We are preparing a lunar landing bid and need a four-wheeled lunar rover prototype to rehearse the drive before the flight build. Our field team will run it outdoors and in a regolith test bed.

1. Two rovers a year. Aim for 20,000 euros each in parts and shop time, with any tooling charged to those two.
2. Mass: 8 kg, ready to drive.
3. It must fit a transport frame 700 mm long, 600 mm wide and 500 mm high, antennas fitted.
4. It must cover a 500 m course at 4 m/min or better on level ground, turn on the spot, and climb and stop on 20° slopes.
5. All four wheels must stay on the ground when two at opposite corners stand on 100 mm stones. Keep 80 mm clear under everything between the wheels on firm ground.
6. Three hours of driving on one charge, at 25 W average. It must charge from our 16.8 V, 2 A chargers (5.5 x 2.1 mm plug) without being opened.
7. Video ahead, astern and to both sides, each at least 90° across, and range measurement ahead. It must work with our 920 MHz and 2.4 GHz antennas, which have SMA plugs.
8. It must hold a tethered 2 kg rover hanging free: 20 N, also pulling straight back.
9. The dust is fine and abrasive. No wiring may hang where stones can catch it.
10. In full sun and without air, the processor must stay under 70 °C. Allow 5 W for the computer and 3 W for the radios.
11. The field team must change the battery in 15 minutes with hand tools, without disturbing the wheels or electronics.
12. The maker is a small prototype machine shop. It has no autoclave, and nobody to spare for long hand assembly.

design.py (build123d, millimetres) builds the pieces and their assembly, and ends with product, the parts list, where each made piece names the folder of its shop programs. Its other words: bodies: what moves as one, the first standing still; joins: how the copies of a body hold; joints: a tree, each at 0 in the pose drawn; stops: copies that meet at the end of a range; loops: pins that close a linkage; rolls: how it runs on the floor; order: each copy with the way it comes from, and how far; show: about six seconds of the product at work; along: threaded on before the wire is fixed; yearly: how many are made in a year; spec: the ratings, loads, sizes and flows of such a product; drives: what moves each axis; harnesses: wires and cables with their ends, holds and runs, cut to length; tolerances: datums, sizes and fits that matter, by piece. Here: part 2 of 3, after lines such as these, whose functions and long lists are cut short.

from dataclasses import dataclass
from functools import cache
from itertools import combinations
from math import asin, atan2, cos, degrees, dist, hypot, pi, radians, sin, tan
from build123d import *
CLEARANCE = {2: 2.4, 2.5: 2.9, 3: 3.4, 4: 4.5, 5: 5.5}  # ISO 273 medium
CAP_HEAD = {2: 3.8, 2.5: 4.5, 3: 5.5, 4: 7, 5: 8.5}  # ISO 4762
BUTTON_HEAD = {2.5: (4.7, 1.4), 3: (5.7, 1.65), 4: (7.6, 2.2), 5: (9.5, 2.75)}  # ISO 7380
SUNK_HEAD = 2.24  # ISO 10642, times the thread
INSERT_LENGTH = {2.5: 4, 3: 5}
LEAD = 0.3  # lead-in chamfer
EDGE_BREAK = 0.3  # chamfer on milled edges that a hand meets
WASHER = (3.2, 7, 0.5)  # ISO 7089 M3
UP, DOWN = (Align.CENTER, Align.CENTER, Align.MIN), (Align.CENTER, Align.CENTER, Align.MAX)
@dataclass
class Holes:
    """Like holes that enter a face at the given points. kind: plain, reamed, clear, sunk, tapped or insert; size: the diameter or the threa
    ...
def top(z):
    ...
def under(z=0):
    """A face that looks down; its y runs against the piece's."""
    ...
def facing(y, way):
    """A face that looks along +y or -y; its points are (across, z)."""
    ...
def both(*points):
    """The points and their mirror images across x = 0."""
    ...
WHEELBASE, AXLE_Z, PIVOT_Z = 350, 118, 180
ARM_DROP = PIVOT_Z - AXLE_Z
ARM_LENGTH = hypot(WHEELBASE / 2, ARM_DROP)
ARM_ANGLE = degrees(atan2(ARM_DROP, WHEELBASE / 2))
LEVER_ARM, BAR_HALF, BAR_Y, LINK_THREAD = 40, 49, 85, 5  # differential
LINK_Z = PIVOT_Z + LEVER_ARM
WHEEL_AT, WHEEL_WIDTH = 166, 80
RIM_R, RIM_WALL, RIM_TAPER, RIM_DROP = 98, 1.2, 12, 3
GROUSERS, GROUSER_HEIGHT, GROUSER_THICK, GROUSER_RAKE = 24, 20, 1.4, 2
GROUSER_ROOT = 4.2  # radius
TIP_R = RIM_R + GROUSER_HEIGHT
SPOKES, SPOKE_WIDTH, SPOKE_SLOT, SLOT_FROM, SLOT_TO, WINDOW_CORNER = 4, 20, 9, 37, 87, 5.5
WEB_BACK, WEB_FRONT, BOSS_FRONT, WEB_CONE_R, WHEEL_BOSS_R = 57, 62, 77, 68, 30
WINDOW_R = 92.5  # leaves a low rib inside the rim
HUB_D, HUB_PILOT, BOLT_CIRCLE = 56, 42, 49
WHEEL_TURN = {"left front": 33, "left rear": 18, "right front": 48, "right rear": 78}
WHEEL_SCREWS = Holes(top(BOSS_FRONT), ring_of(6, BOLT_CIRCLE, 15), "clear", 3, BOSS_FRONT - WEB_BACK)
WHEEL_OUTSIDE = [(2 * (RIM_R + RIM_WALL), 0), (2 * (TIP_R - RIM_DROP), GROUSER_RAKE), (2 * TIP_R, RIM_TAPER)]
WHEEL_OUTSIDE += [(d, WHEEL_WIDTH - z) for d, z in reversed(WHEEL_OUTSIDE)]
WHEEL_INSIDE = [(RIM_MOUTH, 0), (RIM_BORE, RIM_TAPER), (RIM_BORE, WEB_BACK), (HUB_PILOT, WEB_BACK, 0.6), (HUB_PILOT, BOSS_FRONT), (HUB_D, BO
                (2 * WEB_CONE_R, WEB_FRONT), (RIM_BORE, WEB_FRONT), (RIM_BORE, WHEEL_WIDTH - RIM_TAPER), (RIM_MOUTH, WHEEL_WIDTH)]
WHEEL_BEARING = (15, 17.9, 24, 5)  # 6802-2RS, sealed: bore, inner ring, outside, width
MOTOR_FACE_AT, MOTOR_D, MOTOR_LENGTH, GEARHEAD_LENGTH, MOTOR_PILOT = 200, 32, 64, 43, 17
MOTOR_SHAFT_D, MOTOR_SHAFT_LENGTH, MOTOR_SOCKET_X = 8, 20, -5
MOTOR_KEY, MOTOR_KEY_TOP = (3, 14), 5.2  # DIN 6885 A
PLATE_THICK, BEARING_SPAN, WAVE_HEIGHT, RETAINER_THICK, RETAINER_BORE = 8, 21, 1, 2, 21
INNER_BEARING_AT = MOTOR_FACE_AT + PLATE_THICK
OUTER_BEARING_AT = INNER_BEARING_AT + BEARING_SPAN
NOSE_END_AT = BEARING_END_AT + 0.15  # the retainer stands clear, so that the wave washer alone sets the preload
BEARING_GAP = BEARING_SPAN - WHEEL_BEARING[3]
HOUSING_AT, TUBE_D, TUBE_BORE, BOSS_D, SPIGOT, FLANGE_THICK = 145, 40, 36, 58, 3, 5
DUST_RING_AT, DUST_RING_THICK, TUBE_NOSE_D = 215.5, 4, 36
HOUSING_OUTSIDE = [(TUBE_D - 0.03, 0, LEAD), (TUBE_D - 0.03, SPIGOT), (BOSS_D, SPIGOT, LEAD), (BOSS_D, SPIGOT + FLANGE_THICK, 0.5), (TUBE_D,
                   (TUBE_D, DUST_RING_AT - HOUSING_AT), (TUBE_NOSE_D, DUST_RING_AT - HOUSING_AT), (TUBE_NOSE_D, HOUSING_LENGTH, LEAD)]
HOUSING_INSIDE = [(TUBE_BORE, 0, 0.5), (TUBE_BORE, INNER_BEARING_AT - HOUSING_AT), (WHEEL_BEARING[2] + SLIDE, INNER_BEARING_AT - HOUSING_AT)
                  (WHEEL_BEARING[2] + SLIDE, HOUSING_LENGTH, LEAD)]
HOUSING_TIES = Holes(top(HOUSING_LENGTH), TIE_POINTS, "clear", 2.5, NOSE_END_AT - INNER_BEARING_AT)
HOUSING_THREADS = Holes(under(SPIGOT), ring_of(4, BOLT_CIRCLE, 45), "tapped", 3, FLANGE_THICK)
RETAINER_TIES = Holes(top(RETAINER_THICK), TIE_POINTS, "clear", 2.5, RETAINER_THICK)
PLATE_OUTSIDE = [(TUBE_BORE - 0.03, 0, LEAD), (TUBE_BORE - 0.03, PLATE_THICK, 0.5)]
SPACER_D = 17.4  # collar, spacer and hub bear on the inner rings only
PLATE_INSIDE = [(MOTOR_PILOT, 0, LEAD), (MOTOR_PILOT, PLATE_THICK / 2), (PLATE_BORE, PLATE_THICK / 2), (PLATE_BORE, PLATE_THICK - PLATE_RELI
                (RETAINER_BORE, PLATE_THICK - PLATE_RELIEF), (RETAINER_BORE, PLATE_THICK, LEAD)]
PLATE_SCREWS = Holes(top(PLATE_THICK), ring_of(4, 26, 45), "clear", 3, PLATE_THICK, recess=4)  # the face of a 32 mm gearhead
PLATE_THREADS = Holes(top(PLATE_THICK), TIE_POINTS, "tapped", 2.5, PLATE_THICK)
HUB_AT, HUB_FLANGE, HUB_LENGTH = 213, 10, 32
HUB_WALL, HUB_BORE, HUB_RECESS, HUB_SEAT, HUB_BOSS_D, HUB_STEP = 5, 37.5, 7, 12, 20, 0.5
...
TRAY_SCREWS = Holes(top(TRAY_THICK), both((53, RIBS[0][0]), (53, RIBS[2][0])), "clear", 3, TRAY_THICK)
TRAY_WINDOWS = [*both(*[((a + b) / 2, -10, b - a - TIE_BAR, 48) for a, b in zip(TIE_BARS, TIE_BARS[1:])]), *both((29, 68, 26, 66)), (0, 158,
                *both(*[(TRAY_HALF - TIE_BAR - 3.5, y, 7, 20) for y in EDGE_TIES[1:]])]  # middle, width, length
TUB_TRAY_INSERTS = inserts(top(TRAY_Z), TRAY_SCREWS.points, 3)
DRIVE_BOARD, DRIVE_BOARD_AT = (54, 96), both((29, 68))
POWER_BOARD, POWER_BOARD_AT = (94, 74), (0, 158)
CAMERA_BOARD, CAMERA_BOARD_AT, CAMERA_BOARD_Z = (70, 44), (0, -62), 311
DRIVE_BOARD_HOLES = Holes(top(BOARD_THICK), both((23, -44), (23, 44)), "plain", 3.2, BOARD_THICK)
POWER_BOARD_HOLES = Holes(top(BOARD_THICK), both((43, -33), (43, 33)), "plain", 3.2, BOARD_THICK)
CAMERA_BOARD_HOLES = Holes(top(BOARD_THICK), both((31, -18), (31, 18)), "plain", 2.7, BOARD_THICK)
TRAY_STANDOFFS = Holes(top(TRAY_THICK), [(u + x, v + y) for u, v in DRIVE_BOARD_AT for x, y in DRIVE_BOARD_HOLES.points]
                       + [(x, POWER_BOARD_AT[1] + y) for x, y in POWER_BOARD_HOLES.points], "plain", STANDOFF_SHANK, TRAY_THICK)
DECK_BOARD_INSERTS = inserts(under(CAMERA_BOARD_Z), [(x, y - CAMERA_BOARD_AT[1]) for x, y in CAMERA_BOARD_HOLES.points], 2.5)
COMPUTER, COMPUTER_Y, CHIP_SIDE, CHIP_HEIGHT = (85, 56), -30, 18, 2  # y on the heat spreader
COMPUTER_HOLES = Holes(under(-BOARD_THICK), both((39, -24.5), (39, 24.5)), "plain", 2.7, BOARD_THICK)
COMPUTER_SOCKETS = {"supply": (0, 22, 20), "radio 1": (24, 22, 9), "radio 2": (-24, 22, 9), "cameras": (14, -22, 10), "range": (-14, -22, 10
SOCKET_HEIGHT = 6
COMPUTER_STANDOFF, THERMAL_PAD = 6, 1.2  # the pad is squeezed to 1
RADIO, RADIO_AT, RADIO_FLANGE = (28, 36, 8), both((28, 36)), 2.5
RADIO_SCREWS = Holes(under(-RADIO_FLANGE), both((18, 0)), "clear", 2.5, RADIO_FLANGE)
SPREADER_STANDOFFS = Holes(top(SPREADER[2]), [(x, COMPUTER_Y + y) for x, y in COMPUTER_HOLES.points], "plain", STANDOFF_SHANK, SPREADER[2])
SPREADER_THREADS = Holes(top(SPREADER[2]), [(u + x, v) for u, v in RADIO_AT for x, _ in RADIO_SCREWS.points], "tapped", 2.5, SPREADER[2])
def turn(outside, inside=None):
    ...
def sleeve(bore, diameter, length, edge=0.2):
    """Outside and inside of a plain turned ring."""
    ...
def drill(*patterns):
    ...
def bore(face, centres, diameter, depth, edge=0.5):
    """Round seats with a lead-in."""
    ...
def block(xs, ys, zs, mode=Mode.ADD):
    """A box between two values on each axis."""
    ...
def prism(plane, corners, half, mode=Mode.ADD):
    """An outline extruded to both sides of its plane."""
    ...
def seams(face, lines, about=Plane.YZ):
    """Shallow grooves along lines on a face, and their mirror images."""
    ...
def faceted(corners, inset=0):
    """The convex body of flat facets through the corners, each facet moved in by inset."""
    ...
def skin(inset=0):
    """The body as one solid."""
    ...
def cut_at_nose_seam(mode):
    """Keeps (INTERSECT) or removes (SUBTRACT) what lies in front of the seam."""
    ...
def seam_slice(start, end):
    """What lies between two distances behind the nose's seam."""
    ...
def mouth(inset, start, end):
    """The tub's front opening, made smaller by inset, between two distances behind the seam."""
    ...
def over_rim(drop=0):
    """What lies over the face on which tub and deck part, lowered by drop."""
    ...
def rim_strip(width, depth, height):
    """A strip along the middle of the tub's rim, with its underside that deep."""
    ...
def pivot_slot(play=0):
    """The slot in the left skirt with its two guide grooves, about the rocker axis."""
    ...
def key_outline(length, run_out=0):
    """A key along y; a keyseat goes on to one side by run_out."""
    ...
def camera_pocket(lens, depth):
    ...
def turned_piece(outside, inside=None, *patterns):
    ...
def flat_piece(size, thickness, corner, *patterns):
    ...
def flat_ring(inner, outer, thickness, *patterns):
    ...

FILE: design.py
# ---------------------------------------------------------------- Shell
def make_tub():
    outer, room, clear = skin(), skin(WALL), skin(RIB_DEPTH)
    above, rim, groove = over_rim(), rim_strip(RIM_WIDTH, RIM_DEPTH, RIM_DEPTH), rim_strip(*GASKET_GROOVE, DECK_GASKET[1])
    lip_seat, slot = mouth(0, -1, LIP_LENGTH), pivot_slot()
    with BuildPart() as ribs:
        for y, foot in RIBS:
            block((-SKIRT_HALF, SKIRT_HALF), (y - RIB_THICK / 2, y + RIB_THICK / 2), (foot, SEAM_Z - 4))
        add(clear, mode=Mode.SUBTRACT)
    with BuildPart() as hollow:
        add(room)
        add(ribs.part, mode=Mode.SUBTRACT)
        for side in (1, -1):
            prism(top(PIVOT_Z), [(side * x, y) for x, y in DOUBLER], SEAL_D / 2 + 2, Mode.SUBTRACT)
        for x, y in DECK_POINTS:
            block((x - 5 * x / abs(x), CABIN_HALF * x / abs(x)), (y - 5, y + 5), (SEAM_Z - 9, DECK_Z), Mode.SUBTRACT)
        for x, y in TRAY_SCREWS.points:
            way = x / abs(x)
            prism(Plane.XZ.offset(-y), [(x - 5 * way, TRAY_Z), (SKIRT_HALF * way, TRAY_Z), (SKIRT_HALF * way, TRAY_Z - 20), (x - 5 * way, TRAY_Z - 7.5)], 4.5, Mode.SUBTRACT)
        for x, y in FRAME_TUB_THREADS.points:  # the outer seats lead the frame's load into the side walls
            block((x - SEAT_HALF * (3 if x < 0 else 1), x + SEAT_HALF * (3 if x > 0 else 1)), (y - SEAT_HALF, y + SEAT_HALF), (BELLY_Z, FRAME_Z), Mode.SUBTRACT)
        with Locations(*TAIL_POINTS):
            Cylinder(*HOLD_DOWN_BOSS, align=DOWN, mode=Mode.SUBTRACT)
    with BuildPart() as tub:
        add(outer)
        add([hollow.part, above], mode=Mode.SUBTRACT)
        add(rim)
        block((-CABIN_HALF, CABIN_HALF), (BAND_FRONT, BAND_FRONT + CROSS_BAR), (SEAM_Z - RIM_DEPTH, SEAM_Z))
        cut_at_nose_seam(Mode.SUBTRACT)
        add(lip_seat, mode=Mode.SUBTRACT)
        for x, y in HOOD_SCREWS.points:  # lugs under the hood
            foot, root = SEAM_Z - RIM_DEPTH, BAND_FRONT + RIM_WIDTH
            prism(Plane.YZ.offset(x), [(root, foot), (root, SEAM_Z), (y - 4, SEAM_Z), (y - 6, SEAM_Z - 2), (y - 6, foot)], TONGUE_HALF)
        add(groove, mode=Mode.SUBTRACT)
        with Locations(*SLOTS):
            add(slot, mode=Mode.SUBTRACT)
        for side in (1, -1):
            block((side * DOUBLER_AT, side * SKIRT_HALF), (COVER_END, 0), (PIVOT_Z - SLOT_HALF, PIVOT_Z + SLOT_HALF), Mode.SUBTRACT)
            bore(Plane((side * DOUBLER_AT, 0, PIVOT_Z), (0, -1, 0), (-side, 0, 0)), [(0, 0)], 2 * SLOT_HALF, SKIRT_HALF - DOUBLER_AT, 1)
        bore(under(BELLY_Z), TUB_SLEEVES.points, SLEEVE_FLANGE_D + 0.6, FRAME_Z - SLEEVE_LENGTH - BELLY_Z)
        drill(TUB_DECK_INSERTS, TUB_HOOD_INSERTS, TUB_SLEEVES, TUB_TRAY_INSERTS, *TUB_NOSE_SCREWS, *TAIL_INSERTS, SWITCH_HOLE, SOCKET_HOLE)
    return tub.part


def make_slot_cover():
    slot, pad = pivot_slot(COVER_PLAY), DOUBLER_AT - COVER_PAD
    with BuildPart() as cover:
        prism(Plane.XY, [(pad if x == DOUBLER_AT else x, y) for x, y in DOUBLER], SEAL_D / 2)
        add(slot, mode=Mode.INTERSECT)
        bore(Plane((pad, 0, 0), (0, 1, 0), (-1, 0, 0)), [(0, 0)], 2 * SLOT_HALF, SKIRT_HALF - pad, COVER_LEAD)
    return cover.part


def make_frame_sleeve():
    return turned_piece(SLEEVE_OUTSIDE, SLEEVE_INSIDE)


def make_nose():
    outer, room, web = skin(), skin(WALL), seam_slice(-LIP_WEB, 1)
    lip, throat = mouth(LIP_GAP, -1, LIP_LENGTH), mouth(LIP_GAP + LIP_THICK, -LIP_WEB, LIP_LENGTH)
    with BuildPart() as hollow:
        add(room)
        add(web, mode=Mode.SUBTRACT)
        block((-40, 40), (FACE_Y - 20, SENSOR_Y), (SILL_FOOT - 4, SNOUT_TOP), Mode.SUBTRACT)  # seat of window and range sensor
        for x, y in HOOD_SCREWS.points:
            block((x - TONGUE_HALF - 3, x + TONGUE_HALF + 3), (y - 9, SHOULDER_FRONT), (SEAM_Z - RIM_DEPTH - 3, DECK_Z), Mode.SUBTRACT)
        with Locations(*[holes.seats()[0] for holes in CHIN_INSERTS]):
            Cylinder(*HOLD_DOWN_BOSS, align=DOWN, mode=Mode.SUBTRACT)
        with Locations((0, RAIL_Y, RAIL_Z)):
            Box(2 * CABIN_HALF, *RAIL, align=DOWN, mode=Mode.SUBTRACT)
    with BuildPart() as nose:
        add(outer)
        add(hollow.part, mode=Mode.SUBTRACT)
        cut_at_nose_seam(Mode.INTERSECT)
        add(lip)
        add(throat, mode=Mode.SUBTRACT)
        for face in TONGUE_FACES:
            prism(Plane(face.offset(-WALL).location * Plane.XZ.location), TONGUE, TONGUE_HALF)
        for x, y in HOOD_SCREWS.points:  # closed pockets for the tub's lugs
            block((x - TONGUE_HALF - 1, x + TONGUE_HALF + 1), (y - 7, SHOULDER_FRONT), (SEAM_Z - RIM_DEPTH - 1, SEAM_Z), Mode.SUBTRACT)
        bore(top(DECK_Z), HOOD_SCREWS.points, WASHER[1] + 0.6, DECK_Z - SEAM_Z - HOOD_SCREWS.depth, LEAD)
        prism(Plane.YZ, [(WINDOW_Y, WINDOW_TOP), (WINDOW_Y - 20, WINDOW_TOP), (WINDOW_Y - 20, SILL_FOOT), (WINDOW_Y - SILL_SLOPE, SILL_FOOT), (WINDOW_Y, WINDOW_FOOT)], WINDOW_HALF, Mode.SUBTRACT)
        for face, lines in ((HOOD, HOOD_SEAMS), (JOWL, JOWL_SEAMS), (SILL, SILL_SEAMS)):
            seams(face, lines)
        block((4 - WINDOW_HALF, WINDOW_HALF - 4), (WINDOW_Y, SENSOR_Y), (WINDOW_FOOT + 3, WINDOW_TOP - 3), Mode.SUBTRACT)
        drill(*TONGUE_INSERTS, *CHIN_INSERTS, HOOD_SCREWS, NOSE_SENSOR_INSERTS, NOSE_BROW_SCREWS, Holes(facing(FACE_Y, -1), [(0, BROW_LENS.origin.Z)], "plain", 10, WALL))
    return nose.part


def make_deck():
    outer, saddle, saddle_back = skin(), faceted(both(*SADDLE)), faceted(both(*SADDLE), -WALL)
    (width, length, _), pocket, opening = SPREADER, radiator_outline(SPREADER_PLAY), avionics_opening()
    with BuildPart() as slots:
        with BuildSketch(BEVEL):
            for y, *size in EDGE_SLOTS:
                with Locations((y, -2.5)):
                    SlotOverall(*size)
        extrude(amount=-EDGE_SLOT_DEPTH)
        mirror(about=Plane.YZ)
    with BuildPart() as keel:
        add(over_rim())
        split(bisect_by=top(SEAM_Z), keep=Keep.BOTTOM)
    with BuildPart() as tail_floor:
        with Locations(TAIL_FACET.offset(-TAIL_WALL)):
            Box(2 * (NOTCH_HALF + WALL), 100, 40, align=UP)
        block((-CABIN_HALF, CABIN_HALF), (POD_FOOT, TAIL_Y), (SHOULDER_Z, DECK_Z), Mode.INTERSECT)
    with BuildPart() as deck:
        add(outer)
        split(bisect_by=top(SEAM_Z), keep=Keep.TOP)
        cut_at_nose_seam(Mode.SUBTRACT)
        for half, *ys in ((width / 2, BAND_FRONT + SEAM_SETBACK + RIM_WIDTH, RADIATOR_Y - length / 2 - SPREADER_LEDGE), (POD_HALF, POD_FOOT, TAIL_Y - RIM_WIDTH)):
            block((-half, half), ys, (SEAM_Z, DECK_Z - WALL), Mode.SUBTRACT)
        add([saddle_back, tail_floor.part, keel.part])
        with Locations(*DECK_BOARD_INSERTS.seats()):
            Cylinder(3.8, DECK_Z - CAMERA_BOARD_Z, align=DOWN)
        split(bisect_by=top(DECK_Z), keep=Keep.BOTTOM)
        add(saddle, mode=Mode.SUBTRACT)
        with Locations(TAIL_FACET):
            Box(2 * NOTCH_HALF, 100, 40, align=UP, mode=Mode.SUBTRACT)
        for outline, floor in ((pocket, SPREADER_SEAT), (opening, SEAM_Z)):
            extrude(Pos(0, RADIATOR_Y, floor) * outline, amount=DECK_Z - floor, mode=Mode.SUBTRACT)
        seams(top(DECK_Z), DECK_SEAMS)
        add(slots.part, mode=Mode.SUBTRACT)
        with BuildSketch(top(DECK_Z)):  # ways for the camera leads
            with Locations(*both((62, EAR_Y))):
                SlotOverall(14, 9)
            with Locations((0, NOTCH_Y)):
                SlotOverall(16, 9, rotation=90)
        extrude(amount=-12, mode=Mode.SUBTRACT)
        drill(DECK_SEATS, DECK_SCREWS, DECK_EAR_SCREWS, DECK_POD_SCREWS, DECK_BOARD_INSERTS, ANTENNA_HOLES)
    return deck.part


def make_side_camera_housing():
    with BuildPart() as ear:
        prism(Plane.XZ, EAR_OUTLINE, EAR_WIDTH / 2)
        chamfer(ear.edges().filter_by(lambda e: e.center().X > CABIN_HALF + 5 or e.center().Z > DECK_Z + 5), 0.8)
        seams(EAR_ROOF, EAR_SEAMS, Plane.XZ)
        camera_pocket(EAR_LENS, 41)
        pocket = (CAMERA_SIDE + CAMERA_PLAY) / 2
        prism(Plane.XZ, [(55, SEAM_Z - 2), (55, DECK_Z + 2.5), (CABIN_HALF - 2, DECK_Z + 7.5), (CABIN_HALF - 2, SEAM_Z - 2)], pocket, Mode.SUBTRACT)
        drill(EAR_INSERTS)
    return ear.part


def make_rear_camera_housing():
    with BuildPart() as pod:
        prism(Plane.YZ, POD_OUTLINE, POD_HALF)
        chamfer(pod.edges().filter_by(lambda e: e.center().Z > DECK_Z + 2), 0.8)
        seams(POD_ROOF, POD_SEAMS)
        for side in (1, -1):
            prism(Plane.YZ.offset(side * POD_HALF), POD_RECESS, POD_RECESS_DEPTH, Mode.SUBTRACT)
        camera_pocket(POD_LENS, CAMERA_LENGTH + 3)
        pocket, front = (CAMERA_SIDE + CAMERA_PLAY) / 2, POD_BACK - LENS_LENGTH
        prism(Plane.YZ, [(front, SEAM_Z - 6), (front, DECK_Z + 7), (NOTCH_Y + 4, DECK_Z + 7), (NOTCH_Y - 8, DECK_Z + 2), (NOTCH_Y - 8, SEAM_Z - 6)], pocket, Mode.SUBTRACT)
        drill(POD_INSERTS)
    return pod.part


def make_front_camera_housing():
    cheek = faceted(BROW_CHEEK)
    with BuildPart() as brow:
        prism(Plane.YZ, BROW_OUTLINE, BROW_GAP)
        add(cheek)
        mirror(cheek, about=Plane.YZ)
        camera_pocket(BROW_LENS, 20)
        drill(BROW_INSERTS)
    return brow.part


def make_side_panel():
    with BuildPart() as panel:
        with BuildSketch() as plate:
            Polygon(*PANEL_OUTLINE, align=None)
            offset(amount=-PANEL_MARGIN, kind=Kind.INTERSECTION)
            fillet(plate.vertices(), 1.5)
        extrude(amount=PANEL_THICK)
        chamfer(panel.edges().filter_by(Plane.XY), PANEL_EDGE)
        drill(PANEL_SCREW)
    return panel.part


def make_window():
    return flat_piece((2 * WINDOW_HALF - 1, WINDOW_TOP - WINDOW_FOOT - 1), WINDOW_THICK, 1)


def radiator_outline(grown=0):
    """The heat spreader with its two wings."""
    width, length, _ = SPREADER
    with BuildSketch() as outline:
        Rectangle(width, length)
        for inner, end in RADIATOR_WINGS:
            with Locations(*both(((inner + width / 2) / 2, 0))):
                Rectangle(width / 2 - inner, end - RADIATOR_Y, align=(Align.CENTER, Align.MIN))
        fillet(outline.vertices(), SPREADER_CORNER)
        if grown:
            offset(amount=grown)
    return outline.sketch


def avionics_opening():
    """Computer and radios hang through it."""
    with BuildSketch() as opening:
        RectangleRounded(*[size - 2 * SPREADER_LEDGE for size in SPREADER[:2]], SPREADER_CORNER)
    return opening.sketch


def make_heat_spreader():
    with BuildPart() as spreader:
        extrude(radiator_outline(), amount=SPREADER[2])
        drill(SPREADER_STANDOFFS, SPREADER_THREADS)
    return spreader.part


def make_spreader_tape():
    with BuildPart() as tape:
        extrude(radiator_outline(), amount=TAPE_THICK)
        extrude(avionics_opening(), amount=TAPE_THICK, mode=Mode.SUBTRACT)
    return tape.part


def make_radiator_mirror():
    with BuildPart() as film:
        extrude(radiator_outline(-MIRROR_MARGIN), amount=MIRROR_THICK)
    return film.part


def make_tray():
    with BuildPart() as tray:
        with BuildSketch():
            with Locations((0, (TRAY_FRONT + TRAY_REAR) / 2)):
                RectangleRounded(2 * TRAY_HALF, TRAY_REAR - TRAY_FRONT, 4)
            for x, y, width, length in TRAY_WINDOWS:
                with Locations((x, y)):
                    RectangleRounded(width, length, 3, mode=Mode.SUBTRACT)
        extrude(amount=TRAY_THICK)
        drill(TRAY_SCREWS, TRAY_STANDOFFS)
    return tray.part


# ---------------------------------------------------------------- Wheel and drive
def grouser_gap(root):
    """The room between two grousers over a rim of that radius, centred on +x."""
    half = radians(180 / GROUSERS)
    apex, reach = GROUSER_THICK / 2 / sin(half), TIP_R + 12
    with BuildSketch() as gap:
        Polygon((apex, 0), (reach, -(reach - apex) * tan(half)), (reach, (reach - apex) * tan(half)), align=None)
        Circle(root, mode=Mode.SUBTRACT)
        fillet(gap.vertices().filter_by(lambda v: v.X < TIP_R and abs(v.Y) > 1), GROUSER_ROOT)
    return gap.sketch


def spoke_window():
    """The opening between the spokes along +x and +y."""
    with BuildSketch() as window:
        Circle(WINDOW_R)
        Circle(WHEEL_BOSS_R, mode=Mode.SUBTRACT)
        with Locations((SPOKE_WIDTH / 2, SPOKE_WIDTH / 2)):
            Rectangle(RIM_R, RIM_R, align=Align.MIN, mode=Mode.INTERSECT)
        fillet(window.vertices(), WINDOW_CORNER)
    return window.sketch


def spoke_slot():
    with BuildSketch() as slot:
        with Locations(((SLOT_FROM + SLOT_TO) / 2, 0)):
            SlotOverall(SLOT_TO - SLOT_FROM, SPOKE_SLOT)
    return slot.sketch


def make_wheel():
    levels = [(0, RIM_R - RIM_DROP), (RIM_TAPER, RIM_R), (WHEEL_WIDTH - RIM_TAPER, RIM_R), (WHEEL_WIDTH, RIM_R - RIM_DROP)]
    with BuildPart() as gap:
        loft([Pos(0, 0, z) * grouser_gap(root) for z, root in levels], ruled=True)
    with BuildPart() as openings:
        for opening in (spoke_window(), spoke_slot()):
            extrude(opening, amount=WHEEL_WIDTH, dir=(0, 0, 1))
    with BuildPart() as wheel:
        turn(WHEEL_OUTSIDE, WHEEL_INSIDE)
        with PolarLocations(0, SPOKES):
            add(openings.part, mode=Mode.SUBTRACT)
        drill(WHEEL_SCREWS)
        with PolarLocations(0, GROUSERS, start_angle=180 / GROUSERS):
            add(gap.part, mode=Mode.SUBTRACT)
    return wheel.part


def make_hub():
    with BuildPart() as hub:
        turn(HUB_OUTSIDE, HUB_INSIDE)
        for boss, depth in ((HUB_BOSS_D, HUB_LENGTH - HUB_WALL - HUB_BOSS_AT), (SPACER_D, HUB_STEP)):  # room for the retainer and its screws
            with BuildSketch(top(HUB_BOSS_AT)):
                Circle(HUB_BORE / 2)
                Circle(boss / 2, mode=Mode.SUBTRACT)
            extrude(amount=depth, mode=Mode.SUBTRACT)
        block((0, HUB_KEYWAY_TOP), (-KEY_SIDE / 2, KEY_SIDE / 2), (0, HUB_LENGTH), Mode.SUBTRACT)
        drill(HUB_THREADS, HUB_CAP_THREADS)
    return hub.part


def axle_keyseat():
    return Plane.YZ.offset(HUB_KEY_FLOOR).location * Pos(0, HUB_KEY_AT - AXLE_AT) * key_outline(HUB_KEY_LENGTH, KEY_SIDE)


def make_axle():
    keyseat, (width, height), run_out = axle_keyseat(), SOCKET_KEYWAY, AXLE_SOCKET.depth - CHIP_GROOVE[1]
    with BuildPart() as axle:
        turn(AXLE_OUTSIDE)
        drill(AXLE_SOCKET, AXLE_THREAD)
        with Locations(top(run_out)):
            Cylinder(CHIP_GROOVE[0] / 2, CHIP_GROOVE[1], align=UP, mode=Mode.SUBTRACT)
        block((0, height), (-width / 2, width / 2), (0, run_out), Mode.SUBTRACT)
        extrude(keyseat, amount=KEY_SIDE, mode=Mode.SUBTRACT)
    return axle.part


def make_hub_cap():
    return turned_piece(HUB_CAP_OUTSIDE, HUB_CAP_INSIDE, HUB_CAP_SCREWS)

def make_drive_housing():
    return turned_piece(HOUSING_OUTSIDE, HOUSING_INSIDE, HOUSING_TIES, HOUSING_THREADS)


def make_motor_plate():
    return turned_piece(PLATE_OUTSIDE, PLATE_INSIDE, PLATE_SCREWS, PLATE_THREADS)


def make_motor_cap():
    return turned_piece(MOTOR_CAP_OUTSIDE, MOTOR_CAP_INSIDE, MOTOR_CAP_SCREWS)


def make_bearing_retainer():
    return flat_ring(RETAINER_BORE, TUBE_NOSE_D, RETAINER_THICK, RETAINER_TIES)


# Spacers: bore, diameter, length
AXLE_SPACER = sleeve(WHEEL_BEARING[0] + 0.1, SPACER_D, BEARING_GAP, 0.1)
PRELOAD_SPACER = sleeve(20.5, 23.9, BEARING_GAP - WAVE_HEIGHT)
SHAFT_SPACER = sleeve(PIVOT_BEARING[0] + 0.1, 23.5, PIVOT_GAP)
PIVOT_SPACER = sleeve(28.5, 31.9, PIVOT_GAP)


def make_axle_spacer():
    return turned_piece(*AXLE_SPACER)


def make_preload_spacer():
    return turned_piece(*PRELOAD_SPACER)


def make_wheel_dust_ring():
    """Felt, bonded to the drive housing; it rubs in the hub."""
    return flat_ring(TUBE_NOSE_D, HUB_PILOT + 2 * FELT_SQUEEZE, DUST_RING_THICK)


def make_shaft_spacer():
    return turned_piece(*SHAFT_SPACER)


def make_pivot_spacer():
    return turned_piece(*PIVOT_SPACER)


def make_pivot_dust_ring():
    """Felt, squeezed between the pivot housing and the tub's wall; it rubs on the shaft."""
    return flat_ring(SHAFT_NECK - FELT_SQUEEZE, SEAL_D, SEAL_THICK)


# ---------------------------------------------------------------- Suspension
def rocker_outline():
    half = [BLOCK_FOOT, (WHEELBASE / 2, -ARM_DROP - ARM_UNDER), (WHEELBASE / 2, ARM_OVER - ARM_DROP), BLOCK_TOP]
    with BuildSketch() as outline:
        Polygon(*half, *[(-x, y) for x, y in reversed(half)], align=None)
        with Locations(*[centre for centre, _ in ARM_ENDS]):
            Circle(BOSS_D / 2)
        fillet(outline.vertices().filter_by(lambda v: abs(v.Y + ARM_DROP) > 0.01), ARM_FILLET)
    return outline.sketch


def cheek_outline():
    """The middle of the rocker, between two slanted ends."""
    (x, y), fall = BLOCK_TOP, (BLOCK_TOP[1] + ARM_DROP - ARM_OVER) / (WHEELBASE / 2 - BLOCK_TOP[0])
    half = [BLOCK_FOOT, (BLOCK_HALF, y - (BLOCK_HALF - x) * fall), BLOCK_TOP]
    with BuildSketch() as outline:
        Polygon(*half, *[(-x, y) for x, y in reversed(half)], align=None)
        fillet(outline.vertices().group_by(Axis.Y)[-1], ARM_FILLET)
        fillet(outline.vertices().filter_by(lambda v: abs(v.X) > BLOCK_HALF / 2), 1)
    return outline.sketch


def arm_hollow(end, ledge=0):
    """The pocket in one arm, with the cable way that leads on to the pivot and to the wheel axis. With a ledge it is the lid's outline, which reaches on to its screw."""
    half, way = CHANNEL_WIDTH / 2, (1, -1)[end]
    near = [(LID_FROM, POCKET_HEIGHT), (LID_FROM, half)] if ledge else [(POCKET_FROM, half)]
    corners = [(-5, -half), (ARM_LENGTH, -half), (ARM_LENGTH, half), (POCKET_TO, half), (POCKET_FROM - 4, POCKET_HEIGHT), *near, (-5, half)]
    with BuildSketch() as hollow:
        Polygon(*[(way * x, y) for x, y in corners[::way]], align=None, rotation=-way * ARM_ANGLE)
        fillet(hollow.vertices(), half - 0.2)
        if ledge:
            offset(amount=ledge)
    return hollow.sketch


def grommet_seats():
    with BuildSketch() as seats:
        with Locations(*[Pos(*centre) * Rot(0, 0, angle) * Pos(along, 0) for centre, angle in ARM_ENDS for along in GROMMETS.values()]):
            RectangleRounded(GROMMET[2], GROMMET_SEAT, 1.7)
    return seats.sketch


def make_rocker():
    with BuildPart() as rocker:
        extrude(rocker_outline(), amount=ARM_THICK)
        chamfer(rocker.edges().filter_by(Plane.XY), EDGE_BREAK)
        for end, ((x, y), _) in enumerate(ARM_ENDS):
            bore(top(ARM_THICK), [(x, y)], TUBE_D, ARM_THICK)
            bore(under(), [(x, -y)], TUBE_D, 1, LEAD)
            extrude(arm_hollow(end), amount=CHANNEL_DEPTH, mode=Mode.SUBTRACT)
            extrude(arm_hollow(end, LID_LEDGE), amount=LID_THICK, mode=Mode.SUBTRACT)
        extrude(grommet_seats(), amount=CHANNEL_DEPTH, mode=Mode.SUBTRACT)
        bore(top(ARM_THICK), [(0, 0)], ROCKER_BORE, ARM_THICK)
        bore(under(), [(0, 0)], ROCKER_BORE, 1, LEAD)
        drill(ROCKER_DRIVE_SCREWS, ROCKER_CAP_THREADS, ROCKER_LID_THREADS, ROCKER_DOWEL, ROCKER_SHAFT_SCREWS, ROCKER_CHEEK_THREADS, ROCKER_LOCK_THREAD)
    return rocker.part


def make_rocker_cheek():
    """Doubles the rocker where the cable ways meet."""
    with BuildPart() as cheek:
        extrude(cheek_outline(), amount=CHEEK_THICK, dir=(0, 0, 1))
        chamfer(cheek.edges().filter_by(Plane.XY), EDGE_BREAK)
        bore(top(CHEEK_THICK), [(0, 0)], ROCKER_BORE, CHEEK_THICK)
        drill(CHEEK_SCREWS, CHEEK_SHAFT_SCREWS, CHEEK_CAP_THREADS)
    return cheek.part


def lid_outline(inset=0):
    """The lid's rebate between the pivot bore and the motor bore."""
    rebate = arm_hollow(0, LID_LEDGE - inset)
    with BuildSketch() as outline:
        add(rebate)
        Circle(ROCKER_BORE / 2 + inset, mode=Mode.SUBTRACT)
        with Locations(ARM_ENDS[0][0]):
            Circle(TUBE_D / 2 + inset, mode=Mode.SUBTRACT)
    return outline.sketch


def make_cable_lid():
    """Screwed at its wide part and sealed all round; its ends lie under the motor cap and the shaft's flange."""
    with BuildPart() as lid:
        extrude(lid_outline(LID_SEAM), amount=LID_THICK)
        with Locations(ROCKER_LID_THREADS.seats()[0]):
            Hole(CLEARANCE[3] / 2)
    return lid.part


def make_grommet():
    with BuildPart() as grommet:
        with BuildSketch():
            RectangleRounded(*GROMMET[:2], 0.8)
            with Locations((0, LEAD_AT - GROMMET_AT)):
                Circle(GROMMET_BORE / 2, mode=Mode.SUBTRACT)
                Rectangle(GROMMET_SLIT, GROMMET[1], align=(Align.CENTER, Align.MIN), mode=Mode.SUBTRACT)
        extrude(amount=GROMMET[2])
    return grommet.part


def make_pivot_cap():
    return turned_piece(PIVOT_CAP_OUTSIDE, None, PIVOT_CAP_SCREWS)


def shaft_keyseat():
    """Runs out through the thread, where it takes the tab washer's tongue."""
    return facing(KEY_FLOOR, 1).location * Pos(0, KEY_AT - SHAFT_AT) * key_outline(KEY_LENGTH, -KEY_LENGTH)


def make_pivot_shaft():
    with BuildPart() as shaft:
        turn(SHAFT_OUTSIDE, SHAFT_INSIDE)
        with BuildSketch(top(SHAFT_THREAD)):
            Circle(SHAFT_NECK / 2)
            Circle(RELIEF_D / 2, mode=Mode.SUBTRACT)
        extrude(amount=RELIEF_WIDTH, mode=Mode.SUBTRACT)
        extrude(shaft_keyseat(), amount=KEY_SIDE, mode=Mode.SUBTRACT)
        drill(SHAFT_THREADS, SHAFT_DOWEL)
    return shaft.part


def pivot_housing_outline(inset=0):
    with BuildSketch() as outline:
        with Locations((0, (BLOCK_SIDE - BLOCK_BASE) / 2)):
            RectangleRounded(2 * (BLOCK_SIDE - inset), BLOCK_SIDE + BLOCK_BASE - 2 * inset, BLOCK_CORNER)
    return outline.sketch


def make_pivot_housing():
    with BuildPart() as housing:
        extrude(pivot_housing_outline(), amount=BLOCK_LENGTH)
        bore(under(), [(0, 0)], PIVOT_SEAT, SEAT_DEPTH)
        Hole(LIP_BORE / 2)
        drill(BLOCK_STOPS, BLOCK_THREADS, BLOCK_FEET, BLOCK_DOWELS)
    return housing.part


def make_pivot_retainer():
    with BuildPart() as retainer:
        extrude(pivot_housing_outline(0.3), amount=KEEPER_THICK)
        Hole(KEEPER_BORE / 2)
        drill(KEEPER_SCREWS, KEEPER_PIN_HOLES)
    return retainer.part


def lever_outline():
    with BuildSketch() as outline:
        with Locations((0, (LEVER_ARM - LEVER_TAIL) / 2)):
            Rectangle(LEVER_WIDTH, LEVER_ARM + LEVER_TAIL)
        fillet(outline.vertices().group_by(Axis.Y)[0], 2)
        with Locations((0, LEVER_ARM)):
            Circle(LEVER_WIDTH / 2)
        Circle(LEVER_HUB_D / 2)
        fillet(outline.vertices().filter_by(lambda v: 1 < abs(v.Y) < LEVER_HUB_D / 2), LEVER_FILLET)
    return outline.sketch


def make_lever():
    with BuildPart() as lever:
        extrude(lever_outline(), amount=LEVER_WEB)
        Cylinder(LEVER_COLLAR_D / 2, LEVER_THICK, align=UP)  # clamps the inner ring only
        drill(LEVER_BORE, LEVER_THREAD)
        bore(top(LEVER_THICK), [(0, 0)], LEVER_BORE.size, 1, LEAD)
        block((-KEY_SIDE / 2, KEY_SIDE / 2), (0, KEYWAY_TOP), (0, LEVER_THICK), Mode.SUBTRACT)
    return lever.part


def bar_outline():
    lean = asin((BAR_BOSS_D - BAR_END_D) / 2 / BAR_HALF)
    root, tip = [(x + d / 2 * sin(lean), d / 2 * cos(lean)) for x, d in ((0, BAR_BOSS_D), (BAR_HALF, BAR_END_D))]
    with BuildSketch() as outline:
        with BuildLine():
            for way in (1, -1):
                ThreePointArc((-root[0], way * root[1]), (0, way * BAR_BOSS_D / 2), (root[0], way * root[1]))
                ThreePointArc((way * tip[0], tip[1]), (way * (BAR_HALF + BAR_END_D / 2), 0), (way * tip[0], -tip[1]))
                for side in (1, -1):
                    Line((way * root[0], side * root[1]), (way * tip[0], side * tip[1]))
        make_face()
    return outline.sketch


def make_differential_bar():
    with BuildPart() as bar:
        extrude(bar_outline(), amount=BAR_THICK, dir=(0, 0, 1))
        Cylinder(BAR_COLLAR_D / 2, BAR_BOSS, align=UP)
        bore(top(BAR_BOSS), [(0, 0)], BAR_BORE, BAR_BOSS - BAR_SEAT, LEAD)
        Hole(BAR_LIP_BORE / 2)
        with Locations(top(CIRCLIP_AT)):
            Cylinder(CIRCLIP_GROOVE[0] / 2, CIRCLIP_GROOVE[1], align=UP, mode=Mode.SUBTRACT)
        drill(BAR_THREADS, BAR_LIGHTENING)
    return bar.part


def make_bar_post():
    return turned_piece(POST_OUTSIDE, None, POST_SCREWS, POST_THREAD)


def frame_outline():
    with BuildSketch() as outline:
        Polygon(*FRAME_HALF, *[(-x, y) for x, y in reversed(FRAME_HALF)], align=None)
        fillet(outline.vertices(), FRAME_CORNER)
        for x, y, width, length in FRAME_WINDOWS:
            with Locations((x, y)):
                RectangleRounded(width, length, FRAME_CORNER, mode=Mode.SUBTRACT)
    return outline.sketch


def make_cross_frame():
    with BuildPart() as frame:
        extrude(frame_outline(), amount=FRAME_THICK)
        drill(FRAME_TUB_THREADS, FRAME_BLOCK_SCREWS, FRAME_DOWELS, FRAME_POST_PILOT, FRAME_POST_THREADS, FRAME_M3_THREADS, FRAME_IMU_THREADS)
    return frame.part


def make_battery_cradle():
    """Open to the front: with the nose and the clamp off, the pack slides out."""
    end, roof, hood = BATTERY_LENGTH / 2 + CRADLE_PLAY, CRADLE_FLOOR + 2 * CELL_D + PAD_THICK, PAD_AT - PAD_WIDTH / 2 - 1
    with BuildPart() as cradle:
        block((-end - CRADLE_WALL, end + CRADLE_WALL), (CRADLE_FRONT, CELL_D + CRADLE_WALL), (0, roof + CRADLE_WALL))
        fillet(cradle.edges().filter_by(Axis.Y), CRADLE_WALL)
        with BuildSketch(CRADLE_INSERTS.face):
            with Locations((0, CLAMP_Z)):
                SlotCenterToCenter(2 * CLAMP_AT, 10)
        extrude(amount=-10)
        with BuildSketch():
            with Locations(*both((FOOT_AT, 0))):
                SlotCenterToCenter(2 * FOOT_SPAN, 10, rotation=90)
        extrude(amount=CRADLE_FLOOR)
        block((-end, end), (CRADLE_FRONT, CELL_D), (CRADLE_FLOOR, roof), Mode.SUBTRACT)
        block((-hood, hood), (CRADLE_FRONT, CELL_D + CRADLE_WALL), (CLAMP_Z, roof + CRADLE_WALL), Mode.SUBTRACT)
        with BuildSketch():
            RectangleRounded(48, 28, 5)
        extrude(amount=CRADLE_FLOOR, mode=Mode.SUBTRACT)
        drill(CRADLE_SCREWS, CRADLE_INSERTS)
    return cradle.part


def make_battery_clamp():
    return flat_piece((2 * CLAMP_AT + 10, PAD_WIDTH), CLAMP_THICK, 4, CLAMP_SCREWS)


def make_battery_pad():
    return flat_piece((PAD_WIDTH, 2 * CELL_D - 4), PAD_THICK + PAD_SQUEEZE, 3)


def make_harness_bridge():
    """Carries the motor leads on the rocker axis, where they leave the hollow shafts."""
    with BuildPart() as bridge:
        with BuildSketch():
            RectangleRounded(20, 28, 4)
        extrude(amount=BRIDGE_FOOT)
        half = [(10, 0), (10, BRIDGE_TOP - 12), (18, BRIDGE_TOP - 4), (BRIDGE_HALF, BRIDGE_TOP - 4), (BRIDGE_HALF, BRIDGE_TOP)]
        prism(Plane.XZ, [*half, *[(-x, z) for x, z in reversed(half)]], 2.5)
        drill(BRIDGE_SCREWS)
    return bridge.part


# ---------------------------------------------------------------- Boards
def make_drive_board():
    return flat_piece(DRIVE_BOARD, BOARD_THICK, BOARD_CORNER, DRIVE_BOARD_HOLES)


def make_power_board():
    return flat_piece(POWER_BOARD, BOARD_THICK, BOARD_CORNER, POWER_BOARD_HOLES)


def make_camera_board():
    return flat_piece(CAMERA_BOARD, BOARD_THICK, BOARD_CORNER, CAMERA_BOARD_HOLES)


# ---------------------------------------------------------------- Standard parts
def hexagon_socket(z, size, depth):
    with BuildSketch(top(z)) as socket:
        RegularPolygon(size / 2, 6, major_radius=False)
    extrude(socket.sketch, amount=-depth, mode=Mode.SUBTRACT)


@cache
def make_cap_screw(d, length):
    with BuildPart() as screw:
        turn([(d, -length, 0.12 * d), (d, 0), (CAP_HEAD[d], 0), (CAP_HEAD[d], d, 0.1 * d)])
        hexagon_socket(d, 0.8 * d, 0.55 * d)
    return screw.part


@cache
def make_button_screw(d, length):
    head, height = BUTTON_HEAD[d]
    with BuildPart() as screw:
        turn([(d, -length, 0.12 * d), (d, 0), (head, 0), (head, 0.15 * height), (0.9 * head, 0.45 * height), (0.45 * head, height)])
        hexagon_socket(height, 0.6 * d, 0.6 * height)
    return screw.part


@cache
def make_sunk_screw(d, length):
    with BuildPart() as screw:
        turn([(d, -length, 0.1 * d), (d, (1 - SUNK_HEAD) * d / 2), (SUNK_HEAD * d, 0)])
        hexagon_socket(0, 0.6 * d, 0.45 * d)
    return screw.part


@cache
def make_rod(d, start, end):
    """A dowel, set screw or threaded rod."""
    return turned_piece([(d, start, 0.1 * d), (d, end, 0.1 * d)])


@cache
def make_ring(inner, outer, start, end):
    """A washer, insert, standoff or bearing ring."""
    return turned_piece([(outer, start), (outer, end)], [(inner, start), (inner, end)])


@cache
def make_nut(d, flats, height):
    with BuildPart() as nut:
        with BuildSketch():
            RegularPolygon(flats / 2, 6, major_radius=False)
            Circle(d / 2, mode=Mode.SUBTRACT)
        extrude(amount=height)
    return nut.part


def make_insert(d):
    return make_ring(d, d + 1, -INSERT_LENGTH[d], 0)


def make_inner_ring(bearing):
    return make_ring(bearing[0], bearing[1], 0, bearing[3])


def make_outer_ring(bearing):
    return make_ring(bearing[1] + 0.1, bearing[2], 0, bearing[3])


def make_locknut():
    with BuildPart() as nut:
        turn([(LOCKNUT_D, 0, 0.5), (LOCKNUT_D, LOCKNUT_THICK, 2)], [(PIVOT_BEARING[0], 0), (PIVOT_BEARING[0], LOCKNUT_THICK)])
        with PolarLocations(LOCKNUT_D / 2, 4):
            Box(4, 4, LOCKNUT_THICK, align=UP, mode=Mode.SUBTRACT)
    return nut.part


def make_tab_washer():
    """Its tongue lies in the keyseat, and one tab is bent into a slot of the nut."""
    root = TAB_WASHER_D / 2
    with BuildPart() as washer:
        with BuildSketch():
            Circle(root)
            with Locations(*PolarLocations(root, TABS).locations[1:]):
                Rectangle(TAB_TIPS - TAB_WASHER_D, TAB_WIDTH)
            Circle(PIVOT_BEARING[0] / 2 + 0.05, mode=Mode.SUBTRACT)
            with Locations((0, PIVOT_BEARING[0] / 2)):
                Rectangle(TAB_WIDTH, 3)
        extrude(amount=TAB_WASHER_THICK)
        prism(Plane.XZ, [(root - 1, 0), (root + 0.1, 0), (root + 0.1, -3), (root + 1.1, -3), (root + 1.1, TAB_WASHER_THICK), (root - 1, TAB_WASHER_THICK)], TAB_WIDTH / 2)
    return washer.part


def make_key(length):
    with BuildPart() as key:
        extrude(key_outline(length), amount=KEY_SIDE)
    return key.part


def make_eye_bolt():
    with BuildPart() as eye:
        turn([(4, -TETHER_SHANK, 0.5), (4, 0), (10, 0), (10, 2), (7, 5)])
        with Locations(Plane.YZ.location * Pos(0, 11.5)):
            Torus(7, 2)
    return eye.part


def make_circlip():
    with BuildPart() as circlip:
        with BuildSketch():
            Circle(CIRCLIP_GROOVE[0] / 2 - 0.02)
            Circle(BAR_LIP_BORE / 2, mode=Mode.SUBTRACT)
            with Locations((BAR_LIP_BORE / 2, 0)):
                Rectangle(6, 4, mode=Mode.SUBTRACT)
        extrude(amount=1)
    return circlip.part


def make_rod_end():
    """The eye lies round z and the shank points along +x."""
    with BuildPart() as eye:
        Cylinder(9, 6)
        with Locations(Plane.YZ.offset(8)):
            Cone(2.8, 4.5, 5, align=UP)
        with Locations(Plane.YZ.offset(ROD_END_LENGTH)):
            Cylinder(4.5, ROD_END_LENGTH - 13, align=DOWN)
            Cylinder(LINK_THREAD / 2, 10, align=DOWN, mode=Mode.SUBTRACT)
        Sphere(BALL_D / 2 + 0.03, mode=Mode.SUBTRACT)
    return eye.part


def make_rod_end_ball():
    with BuildPart() as ball:
        Sphere(BALL_D / 2)
        Box(BALL_D + 1, BALL_D + 1, BALL_WIDTH, mode=Mode.INTERSECT)
        Hole(LINK_THREAD / 2 + 0.02)
    return ball.part


# ---------------------------------------------------------------- Bought units
def make_gearmotor():
    """Socket, flat brushless motor with its encoder, and planetary gearhead, behind the mounting face."""
    back = SOCKET_HEIGHT - MOTOR_LENGTH
    with BuildPart() as motor:
        turn([(MOTOR_D, back, 0.5), (MOTOR_D, -GEARHEAD_LENGTH - 1), (MOTOR_D - 2, -GEARHEAD_LENGTH - 1), (MOTOR_D - 2, -GEARHEAD_LENGTH), (MOTOR_D, -GEARHEAD_LENGTH),
              (MOTOR_D, 0, LEAD), (MOTOR_PILOT - 0.03, 0), (MOTOR_PILOT - 0.03, 3, LEAD)])
        block((MOTOR_SOCKET_X - 6, MOTOR_SOCKET_X), (-10, 10), (-MOTOR_LENGTH, back))
        drill(Holes(top(0), PLATE_SCREWS.points, "plain", 3, 5.5), Holes(top(3), [(0, 0)], "plain", MOTOR_SHAFT_D + 0.05, 11))
    return motor.part


def make_gearmotor_shaft():
    """Comes with its key."""
    side, length = MOTOR_KEY
    with BuildPart() as shaft:
        turn([(MOTOR_SHAFT_D - 0.02, -7.9), (MOTOR_SHAFT_D - 0.02, MOTOR_SHAFT_LENGTH, LEAD)])
        with BuildSketch(Plane.YZ):
            with Locations((0, MOTOR_SHAFT_LENGTH - 1 - length / 2)):
                SlotOverall(length, side, rotation=90)
        extrude(amount=MOTOR_KEY_TOP)
    return shaft.part


def make_battery():
    """Eight 18650 cells in a sleeve, two by two and two long, with their protection circuit and the sockets for power and thermistor."""
    with BuildPart() as pack:
        with BuildSketch(Plane.YZ):
            with Locations((0, CELL_D)):
                RectangleRounded(2 * CELL_D, 2 * CELL_D, CELL_D / 2)
        extrude(amount=BATTERY_LENGTH / 2, both=True)
        for x, length, height in BATTERY_SOCKETS.values():
            with Locations((x, 0)):
                Box(length, 7, height, align=UP)
    return pack.part


def make_camera():
    with BuildPart() as camera:
        Cylinder(LENS_D / 2, LENS_LENGTH, align=DOWN)
        with Locations((0, 0, -LENS_LENGTH)):
            Box(CAMERA_SIDE, CAMERA_SIDE, CAMERA_LENGTH, align=DOWN)
    return camera.part


def make_range_sensor():
    """Looks along -z from its mounting face."""
    with BuildPart() as sensor:
        Box(*SENSOR_BODY, align=UP)
        fillet(sensor.edges().filter_by(Axis.Z), 2)
        block((-19, 19), (-24, 0), (0, SENSOR_SCREWS.depth))
        with Locations(*both((11, 0))):
            Cylinder(7, 5, align=DOWN)
        drill(SENSOR_SCREWS)
    return sensor.part


def make_inertial_unit():
    with BuildPart() as unit:
        Box(IMU_SIDE, IMU_SIDE, IMU_HEIGHT, align=UP)
        Box(IMU_SIDE + 15, IMU_SIDE, IMU_SCREWS.depth, align=UP)
        drill(IMU_SCREWS)
    return unit.part


def make_computer():
    """The processor faces up toward the heat spreader and the sockets face down."""
    with BuildPart() as computer:
        with BuildSketch():
            RectangleRounded(*COMPUTER, 3)
        extrude(amount=-BOARD_THICK)
        Box(CHIP_SIDE, CHIP_SIDE, CHIP_HEIGHT, align=UP)
        with Locations(*both((14, 0, -BOARD_THICK))):
            Box(14, 12, 1.2, align=DOWN)
        for x, y, length in COMPUTER_SOCKETS.values():
            with Locations((x, y, -BOARD_THICK)):
                Box(length, 6, SOCKET_HEIGHT, align=DOWN)
        drill(COMPUTER_HOLES)
    return computer.part


def make_radio():
    with BuildPart() as radio:
        Box(*RADIO, align=DOWN)
        Box(RADIO[0] + 15, 10, RADIO_FLANGE, align=DOWN)
        drill(RADIO_SCREWS)
    return radio.part


def make_antenna_socket():
    """SMA bulkhead socket, 1/4-36; its shoulder lies on the inside of the deck."""
    return turned_piece([(4, -TAIL_WALL - 8), (4, -TAIL_WALL - 2), (9, -TAIL_WALL - 2), (9, -TAIL_WALL), (6.35, -TAIL_WALL), (6.35, 8, LEAD)])


def make_antenna(length):
    """A moulded sleeve on an SMA plug; the long one goes on as a whip with a capped tip."""
    with BuildPart() as antenna:
        whip = [(4, SHORT_ANTENNA + 2), (4, length - 12), (5.5, length - 11), (5.5, length, 1.5)] if length > SHORT_ANTENNA else []
        turn([(10, 0, 0.5), (10, 12), (7, SHORT_ANTENNA, 1.2), *whip])
        Cylinder(6.35 / 2, 7, align=UP, mode=Mode.SUBTRACT)
    return antenna.part


def make_nose_gasket():
    width, height = NOSE_GASKET
    back, lip = mouth(LIP_GAP - height, 0.5, 0.5 + width), mouth(LIP_GAP, 0, LIP_LENGTH)
    with BuildPart() as gasket:
        add(back)
        add(lip, mode=Mode.SUBTRACT)
    return gasket.part


def make_lid_sealant():
    """A closed bead in the seam round a cable lid. Motor cap and shaft flange are waxed and closed on its ends while it is wet."""
    with BuildPart() as bead:
        extrude(lid_outline(), amount=LID_THICK)
        extrude(lid_outline(LID_SEAM), amount=LID_THICK, mode=Mode.SUBTRACT)
    return bead.part


def make_cover_sealant():
    """Fills the play along both edges of a slot cover."""
    slot, cover = pivot_slot(), pivot_slot(COVER_PLAY)
    with BuildPart() as beads:
        prism(Plane.XY, DOUBLER, SEAL_D / 2)
        add(slot, mode=Mode.INTERSECT)
        add(cover, mode=Mode.SUBTRACT)
        with Locations(Plane.YZ):
            Cylinder(SLOT_HALF, SKIRT_HALF, align=UP, mode=Mode.SUBTRACT)
    return beads.part


def make_socket_cap():
    return turned_piece([(5.9, -5, 0.5), (5.9, 0), (11, 0), (11, 2, 0.5)], [(3, -5), (3, 0), (0, 0)])


def make_main_switch():
    with BuildPart() as switch:
        turn([(6, -WALL), (6, 5), (2.5, 5), (3.2, 15, 0.8)])
        with Locations((0, 0, -WALL)):
            Box(13, 8, 10, align=DOWN)
        with Locations(*both((2.5, 0, -WALL - 10))):
            Box(0.8, 2, 4, align=DOWN)
    return switch.part


def make_charge_socket():
    return turned_piece([(6.5, -13), (6.5, -8), (8, -8), (8, 0), (10, 0), (10, 2)], [(0, -8), (5.7, -8), (5.7, 2)])


# ---------------------------------------------------------------- Places
SIDES = {"left": 1, "right": -1}
# On a pivot and on a drive z is the station; on a drive x points to the pivot.
PIVOTS = [Plane((0, 0, PIVOT_Z), (0, side, 0), (side, 0, 0)).location for side in SIDES.values()]
DRIVES = [PIVOTS[pivot] * Pos(*ARM_ENDS[end][0]) * Rot(0, 0, ARM_ENDS[end][1]) for pivot, end in ((0, 1), (0, 0), (1, 0), (1, 1))]
AXLES = [Plane(drive.position, (0, -sin(radians(angle)), cos(radians(angle))), Plane(drive).z_dir).location for drive, angle in zip(DRIVES, WHEEL_TURN.values())]
FRAME = Pos(0, 0, FRAME_Z)
POST = Pos(0, BAR_Y, FRAME_TOP)
BAR = Pos(0, BAR_Y, BAR_Z)
BATTERY = Pos(0, BATTERY_Y, FRAME_TOP)
CLAMP = BATTERY * CRADLE_INSERTS.face.location * Pos(0, CLAMP_Z)
PADS = [BATTERY * Pos(x, 0, CRADLE_FLOOR + 2 * CELL_D - PAD_SQUEEZE) for x in (PAD_AT, -PAD_AT)] + [CLAMP * Pos(x, 0, -PAD_THICK - PAD_SQUEEZE) * Rot(0, 0, 90) for x in (PAD_AT, -PAD_AT)]

SLOTS = [Pos(0, 0, PIVOT_Z) * Rot(0, angle, 0) for angle in (0, 180)]
NOSE_SCREWS = [holes.seats(lift)[0] for holes, lift in zip(TUB_NOSE_SCREWS, (0, 0, PANEL_THICK, PANEL_THICK, 0, 0))] + HOOD_SCREWS.seats()
NOSE_INSERTS = [holes.seats()[0] for holes in TONGUE_INSERTS + CHIN_INSERTS]
TAIL_POINTS = [holes.seats()[0] for holes in TAIL_INSERTS]
BRIDGE = Pos(0, 0, FRAME_TOP)
IMU = Pos(0, IMU_Y, FRAME_TOP)
TRAY = Pos(0, 0, TRAY_Z)
LEVER_EYES = [Plane((side * BAR_HALF, 0, LINK_Z), (0, 1, 0), (-side, 0, 0)).location for side in SIDES.values()]
BAR_EYES = [Plane((side * BAR_HALF, BAR_Y, LINK_Z), (0, -1, 0), (0, 0, 1)).location for side in SIDES.values()]
DRIVE_BOARDS = [Pos(x, y, TRAY_Z + STANDOFF) for x, y in DRIVE_BOARD_AT]
POWER_BOARD_PLACE = Pos(*POWER_BOARD_AT, TRAY_Z + STANDOFF)
CAMERA_BOARD_PLACE = Pos(*CAMERA_BOARD_AT, CAMERA_BOARD_Z) * Rot(0, 180, 0)
SPREADER_PLACE = Pos(0, RADIATOR_Y, SPREADER_TOP - SPREADER[2])
COMPUTER_PLACE = Pos(0, RADIATOR_Y + COMPUTER_Y, SPREADER_TOP - COMPUTER_STANDOFF)
RADIOS = [SPREADER_PLACE * Pos(x, y) for x, y in RADIO_AT]
EARS = [Pos(0, EAR_Y, 0) * Rot(0, 0, angle) for angle in (0, 180)]
CAMERAS = [BROW_LENS.location, *[ear * EAR_LENS.location for ear in EARS], POD_LENS.location]
SENSOR = facing(SENSOR_Y, 1).location * Pos(0, WINDOW_Z)
PANELS = [Plane((side * SKIRT_HALF, 0, SKIRT_TOP), (0, 1, 0), (cos(FLANK_LEAN), 0, side * sin(FLANK_LEAN))).offset(min(side, 0) * PANEL_THICK).location for side in SIDES.values()]
FLIP = Rot(180, 0, 0)


def at(axes, *stations):
    return [axis * Pos(0, 0, station) for axis in axes for station in stations]


def seated(places, holes, lift=0):
    return [place * seat for place in places for seat in holes.seats(lift)]


def copies(piece, places):
    return [place * piece for place in places]


if __name__ == "__main__":
    motor_caps = [place * FLIP for place in at(DRIVES, ROCKER_AT)]
    cable_lids = [place * lie for place in at(PIVOTS, ROCKER_AT) for lie in (Pos(), Pos(0, 0, LID_THICK) * Rot(0, 180, 0))]
    wheel_bearings = (INNER_BEARING_AT, OUTER_BEARING_AT)
    pivot_bearings = at(PIVOTS, BLOCK_AT + SEAT_DEPTH - PIVOT_BEARING[3], BLOCK_AT)
    bar_bearings = at([BAR], BAR_SEAT, BAR_SEAT + BAR_BEARING[3])
    shanks = [eye * Plane.YZ.location for eye in LEVER_EYES + BAR_EYES]
    assembly = Compound(children=[
        make_tub(),  # Tub-1
        make_nose(),  # Nose-1
        make_deck(),  # Deck-1
        *copies(make_slot_cover(), SLOTS),  # Slot cover
        *copies(make_cover_sealant(), SLOTS),  # Cover sealant
        make_nose_gasket(),  # Nose gasket-1
        rim_strip(DECK_GASKET[0], GASKET_GROOVE[1], DECK_GASKET[1]),  # Deck gasket-1
        make_front_camera_housing(),  # Front camera housing-1
        make_rear_camera_housing(),  # Rear camera housing-1
        *copies(make_side_camera_housing(), EARS),  # Side camera housing
        *copies(make_side_panel(), PANELS),  # Side panel
        facing(WINDOW_Y, -1).location * Pos(0, WINDOW_Z) * make_window(),  # Window-1
        SPREADER_PLACE * make_heat_spreader(),  # Heat spreader-1
        Pos(0, RADIATOR_Y, SPREADER_SEAT) * make_spreader_tape(),  # Spreader tape-1
        Pos(0, RADIATOR_Y, SPREADER_TOP) * make_radiator_mirror(),  # Radiator mirror-1
        *copies(make_antenna_socket(), ANTENNA_HOLES.seats()),  # Antenna socket
        *copies(make_nut(6.35, 8, SMA_NUT), ANTENNA_HOLES.seats()),  # Antenna nut
        ANTENNA_HOLES.seats(SMA_NUT)[0] * make_antenna(LONG_ANTENNA),  # Long antenna-1
        ANTENNA_HOLES.seats(SMA_NUT)[1] * make_antenna(SHORT_ANTENNA),  # Short antenna-1
        *copies(make_insert(3), TUB_DECK_INSERTS.seats() + TUB_TRAY_INSERTS.seats() + TUB_HOOD_INSERTS.seats() + TAIL_POINTS),  # Tub insert
        *copies(make_insert(3), NOSE_INSERTS + BROW_INSERTS.seats()),  # Nose insert
        *copies(make_insert(2.5), NOSE_SENSOR_INSERTS.seats()),  # Sensor insert
        *copies(make_insert(2.5), seated(EARS, EAR_INSERTS) + POD_INSERTS.seats()),  # Housing insert
        *copies(make_insert(2.5), DECK_BOARD_INSERTS.seats()),  # Deck insert
        *copies(make_button_screw(3, 8), DECK_SCREWS.seats()),  # Deck screw
        *copies(make_ring(*WASHER[:2], 0, WASHER[2]), NOSE_SCREWS),  # Nose washer
        *copies(make_button_screw(3, 8), at(NOSE_SCREWS, WASHER[2])),  # Nose screw
        *copies(make_button_screw(3, 5), NOSE_INSERTS[-2:]),  # Chin screw
        *copies(make_button_screw(3, 5), TAIL_POINTS),  # Tail screw
        *copies(make_button_screw(3, 8), NOSE_BROW_SCREWS.seats()),  # Front housing screw
        *copies(make_cap_screw(2.5, 10), DECK_EAR_SCREWS.seats()),  # Side housing screw
        *copies(make_cap_screw(2.5, 8), DECK_POD_SCREWS.seats()),  # Rear housing screw

        *copies(make_wheel(), at(AXLES, WHEEL_AT)),  # Wheel
        *copies(make_cap_screw(3, 25), seated(at(AXLES, WHEEL_AT), WHEEL_SCREWS)),  # Wheel screw
        *copies(make_hub(), at(AXLES, HUB_AT)),  # Hub
        *copies(make_hub_cap(), at(AXLES, HUB_AT + HUB_LENGTH)),  # Hub cap
        *copies(make_sunk_screw(2, 6), seated(at(AXLES, HUB_AT + HUB_LENGTH), HUB_CAP_SCREWS)),  # Hub cap screw
        *copies(make_button_screw(AXLE_SCREW, 12), at(AXLES, HUB_AT + HUB_LENGTH + HUB_CAP_THICK)),  # Axle screw
        *copies(make_axle(), at(AXLES, AXLE_AT)),  # Axle
        *copies(make_axle_spacer(), at(AXLES, OUTER_BEARING_AT - BEARING_GAP)),  # Axle spacer
        *copies(make_key(HUB_KEY_LENGTH), [place * Plane.YZ.offset(HUB_KEY_FLOOR).location for place in at(AXLES, HUB_KEY_AT)]),  # Hub key
        *copies(make_inner_ring(WHEEL_BEARING), at(AXLES, *wheel_bearings)),  # Wheel bearing inner
        *copies(make_gearmotor_shaft(), at(AXLES, MOTOR_FACE_AT)),  # Gearmotor shaft

        *copies(make_gearmotor(), at(DRIVES, MOTOR_FACE_AT)),  # Gearmotor
        *copies(make_motor_plate(), at(DRIVES, MOTOR_FACE_AT)),  # Motor plate
        *copies(make_cap_screw(3, 8), seated(at(DRIVES, MOTOR_FACE_AT), PLATE_SCREWS)),  # Gearhead screw
        *copies(make_drive_housing(), at(DRIVES, HOUSING_AT)),  # Drive housing
        *copies(make_outer_ring(WHEEL_BEARING), at(DRIVES, *wheel_bearings)),  # Wheel bearing outer
        *copies(make_preload_spacer(), at(DRIVES, OUTER_BEARING_AT - BEARING_GAP)),  # Preload spacer
        *copies(make_ring(19.5, 23.7, -WAVE_HEIGHT, 0), at(DRIVES, OUTER_BEARING_AT)),  # Wave washer
        *copies(make_bearing_retainer(), at(DRIVES, NOSE_END_AT)),  # Bearing retainer
        *copies(make_cap_screw(2.5, 35), seated(at(DRIVES, NOSE_END_AT), RETAINER_TIES)),  # Tie screw
        *copies(make_wheel_dust_ring(), at(DRIVES, DUST_RING_AT)),  # Wheel dust ring
        *copies(make_motor_cap(), motor_caps),  # Motor cap
        *copies(make_sunk_screw(2, 16), seated(motor_caps, MOTOR_CAP_SCREWS)),  # Motor cap screw

        *copies(make_rocker(), at(PIVOTS, ROCKER_AT)),  # Rocker
        *copies(make_rocker_cheek(), at(PIVOTS, CHEEK_AT)),  # Rocker cheek
        *copies(make_cap_screw(3, 10), seated(at(PIVOTS, CHEEK_AT), CHEEK_SCREWS)),  # Cheek screw
        *copies(make_cap_screw(3, 12), seated(at(PIVOTS, ROCKER_AT), ROCKER_DRIVE_SCREWS)),  # Drive screw
        *copies(make_cable_lid(), cable_lids),  # Cable lid
        *copies(make_lid_sealant(), cable_lids),  # Lid sealant
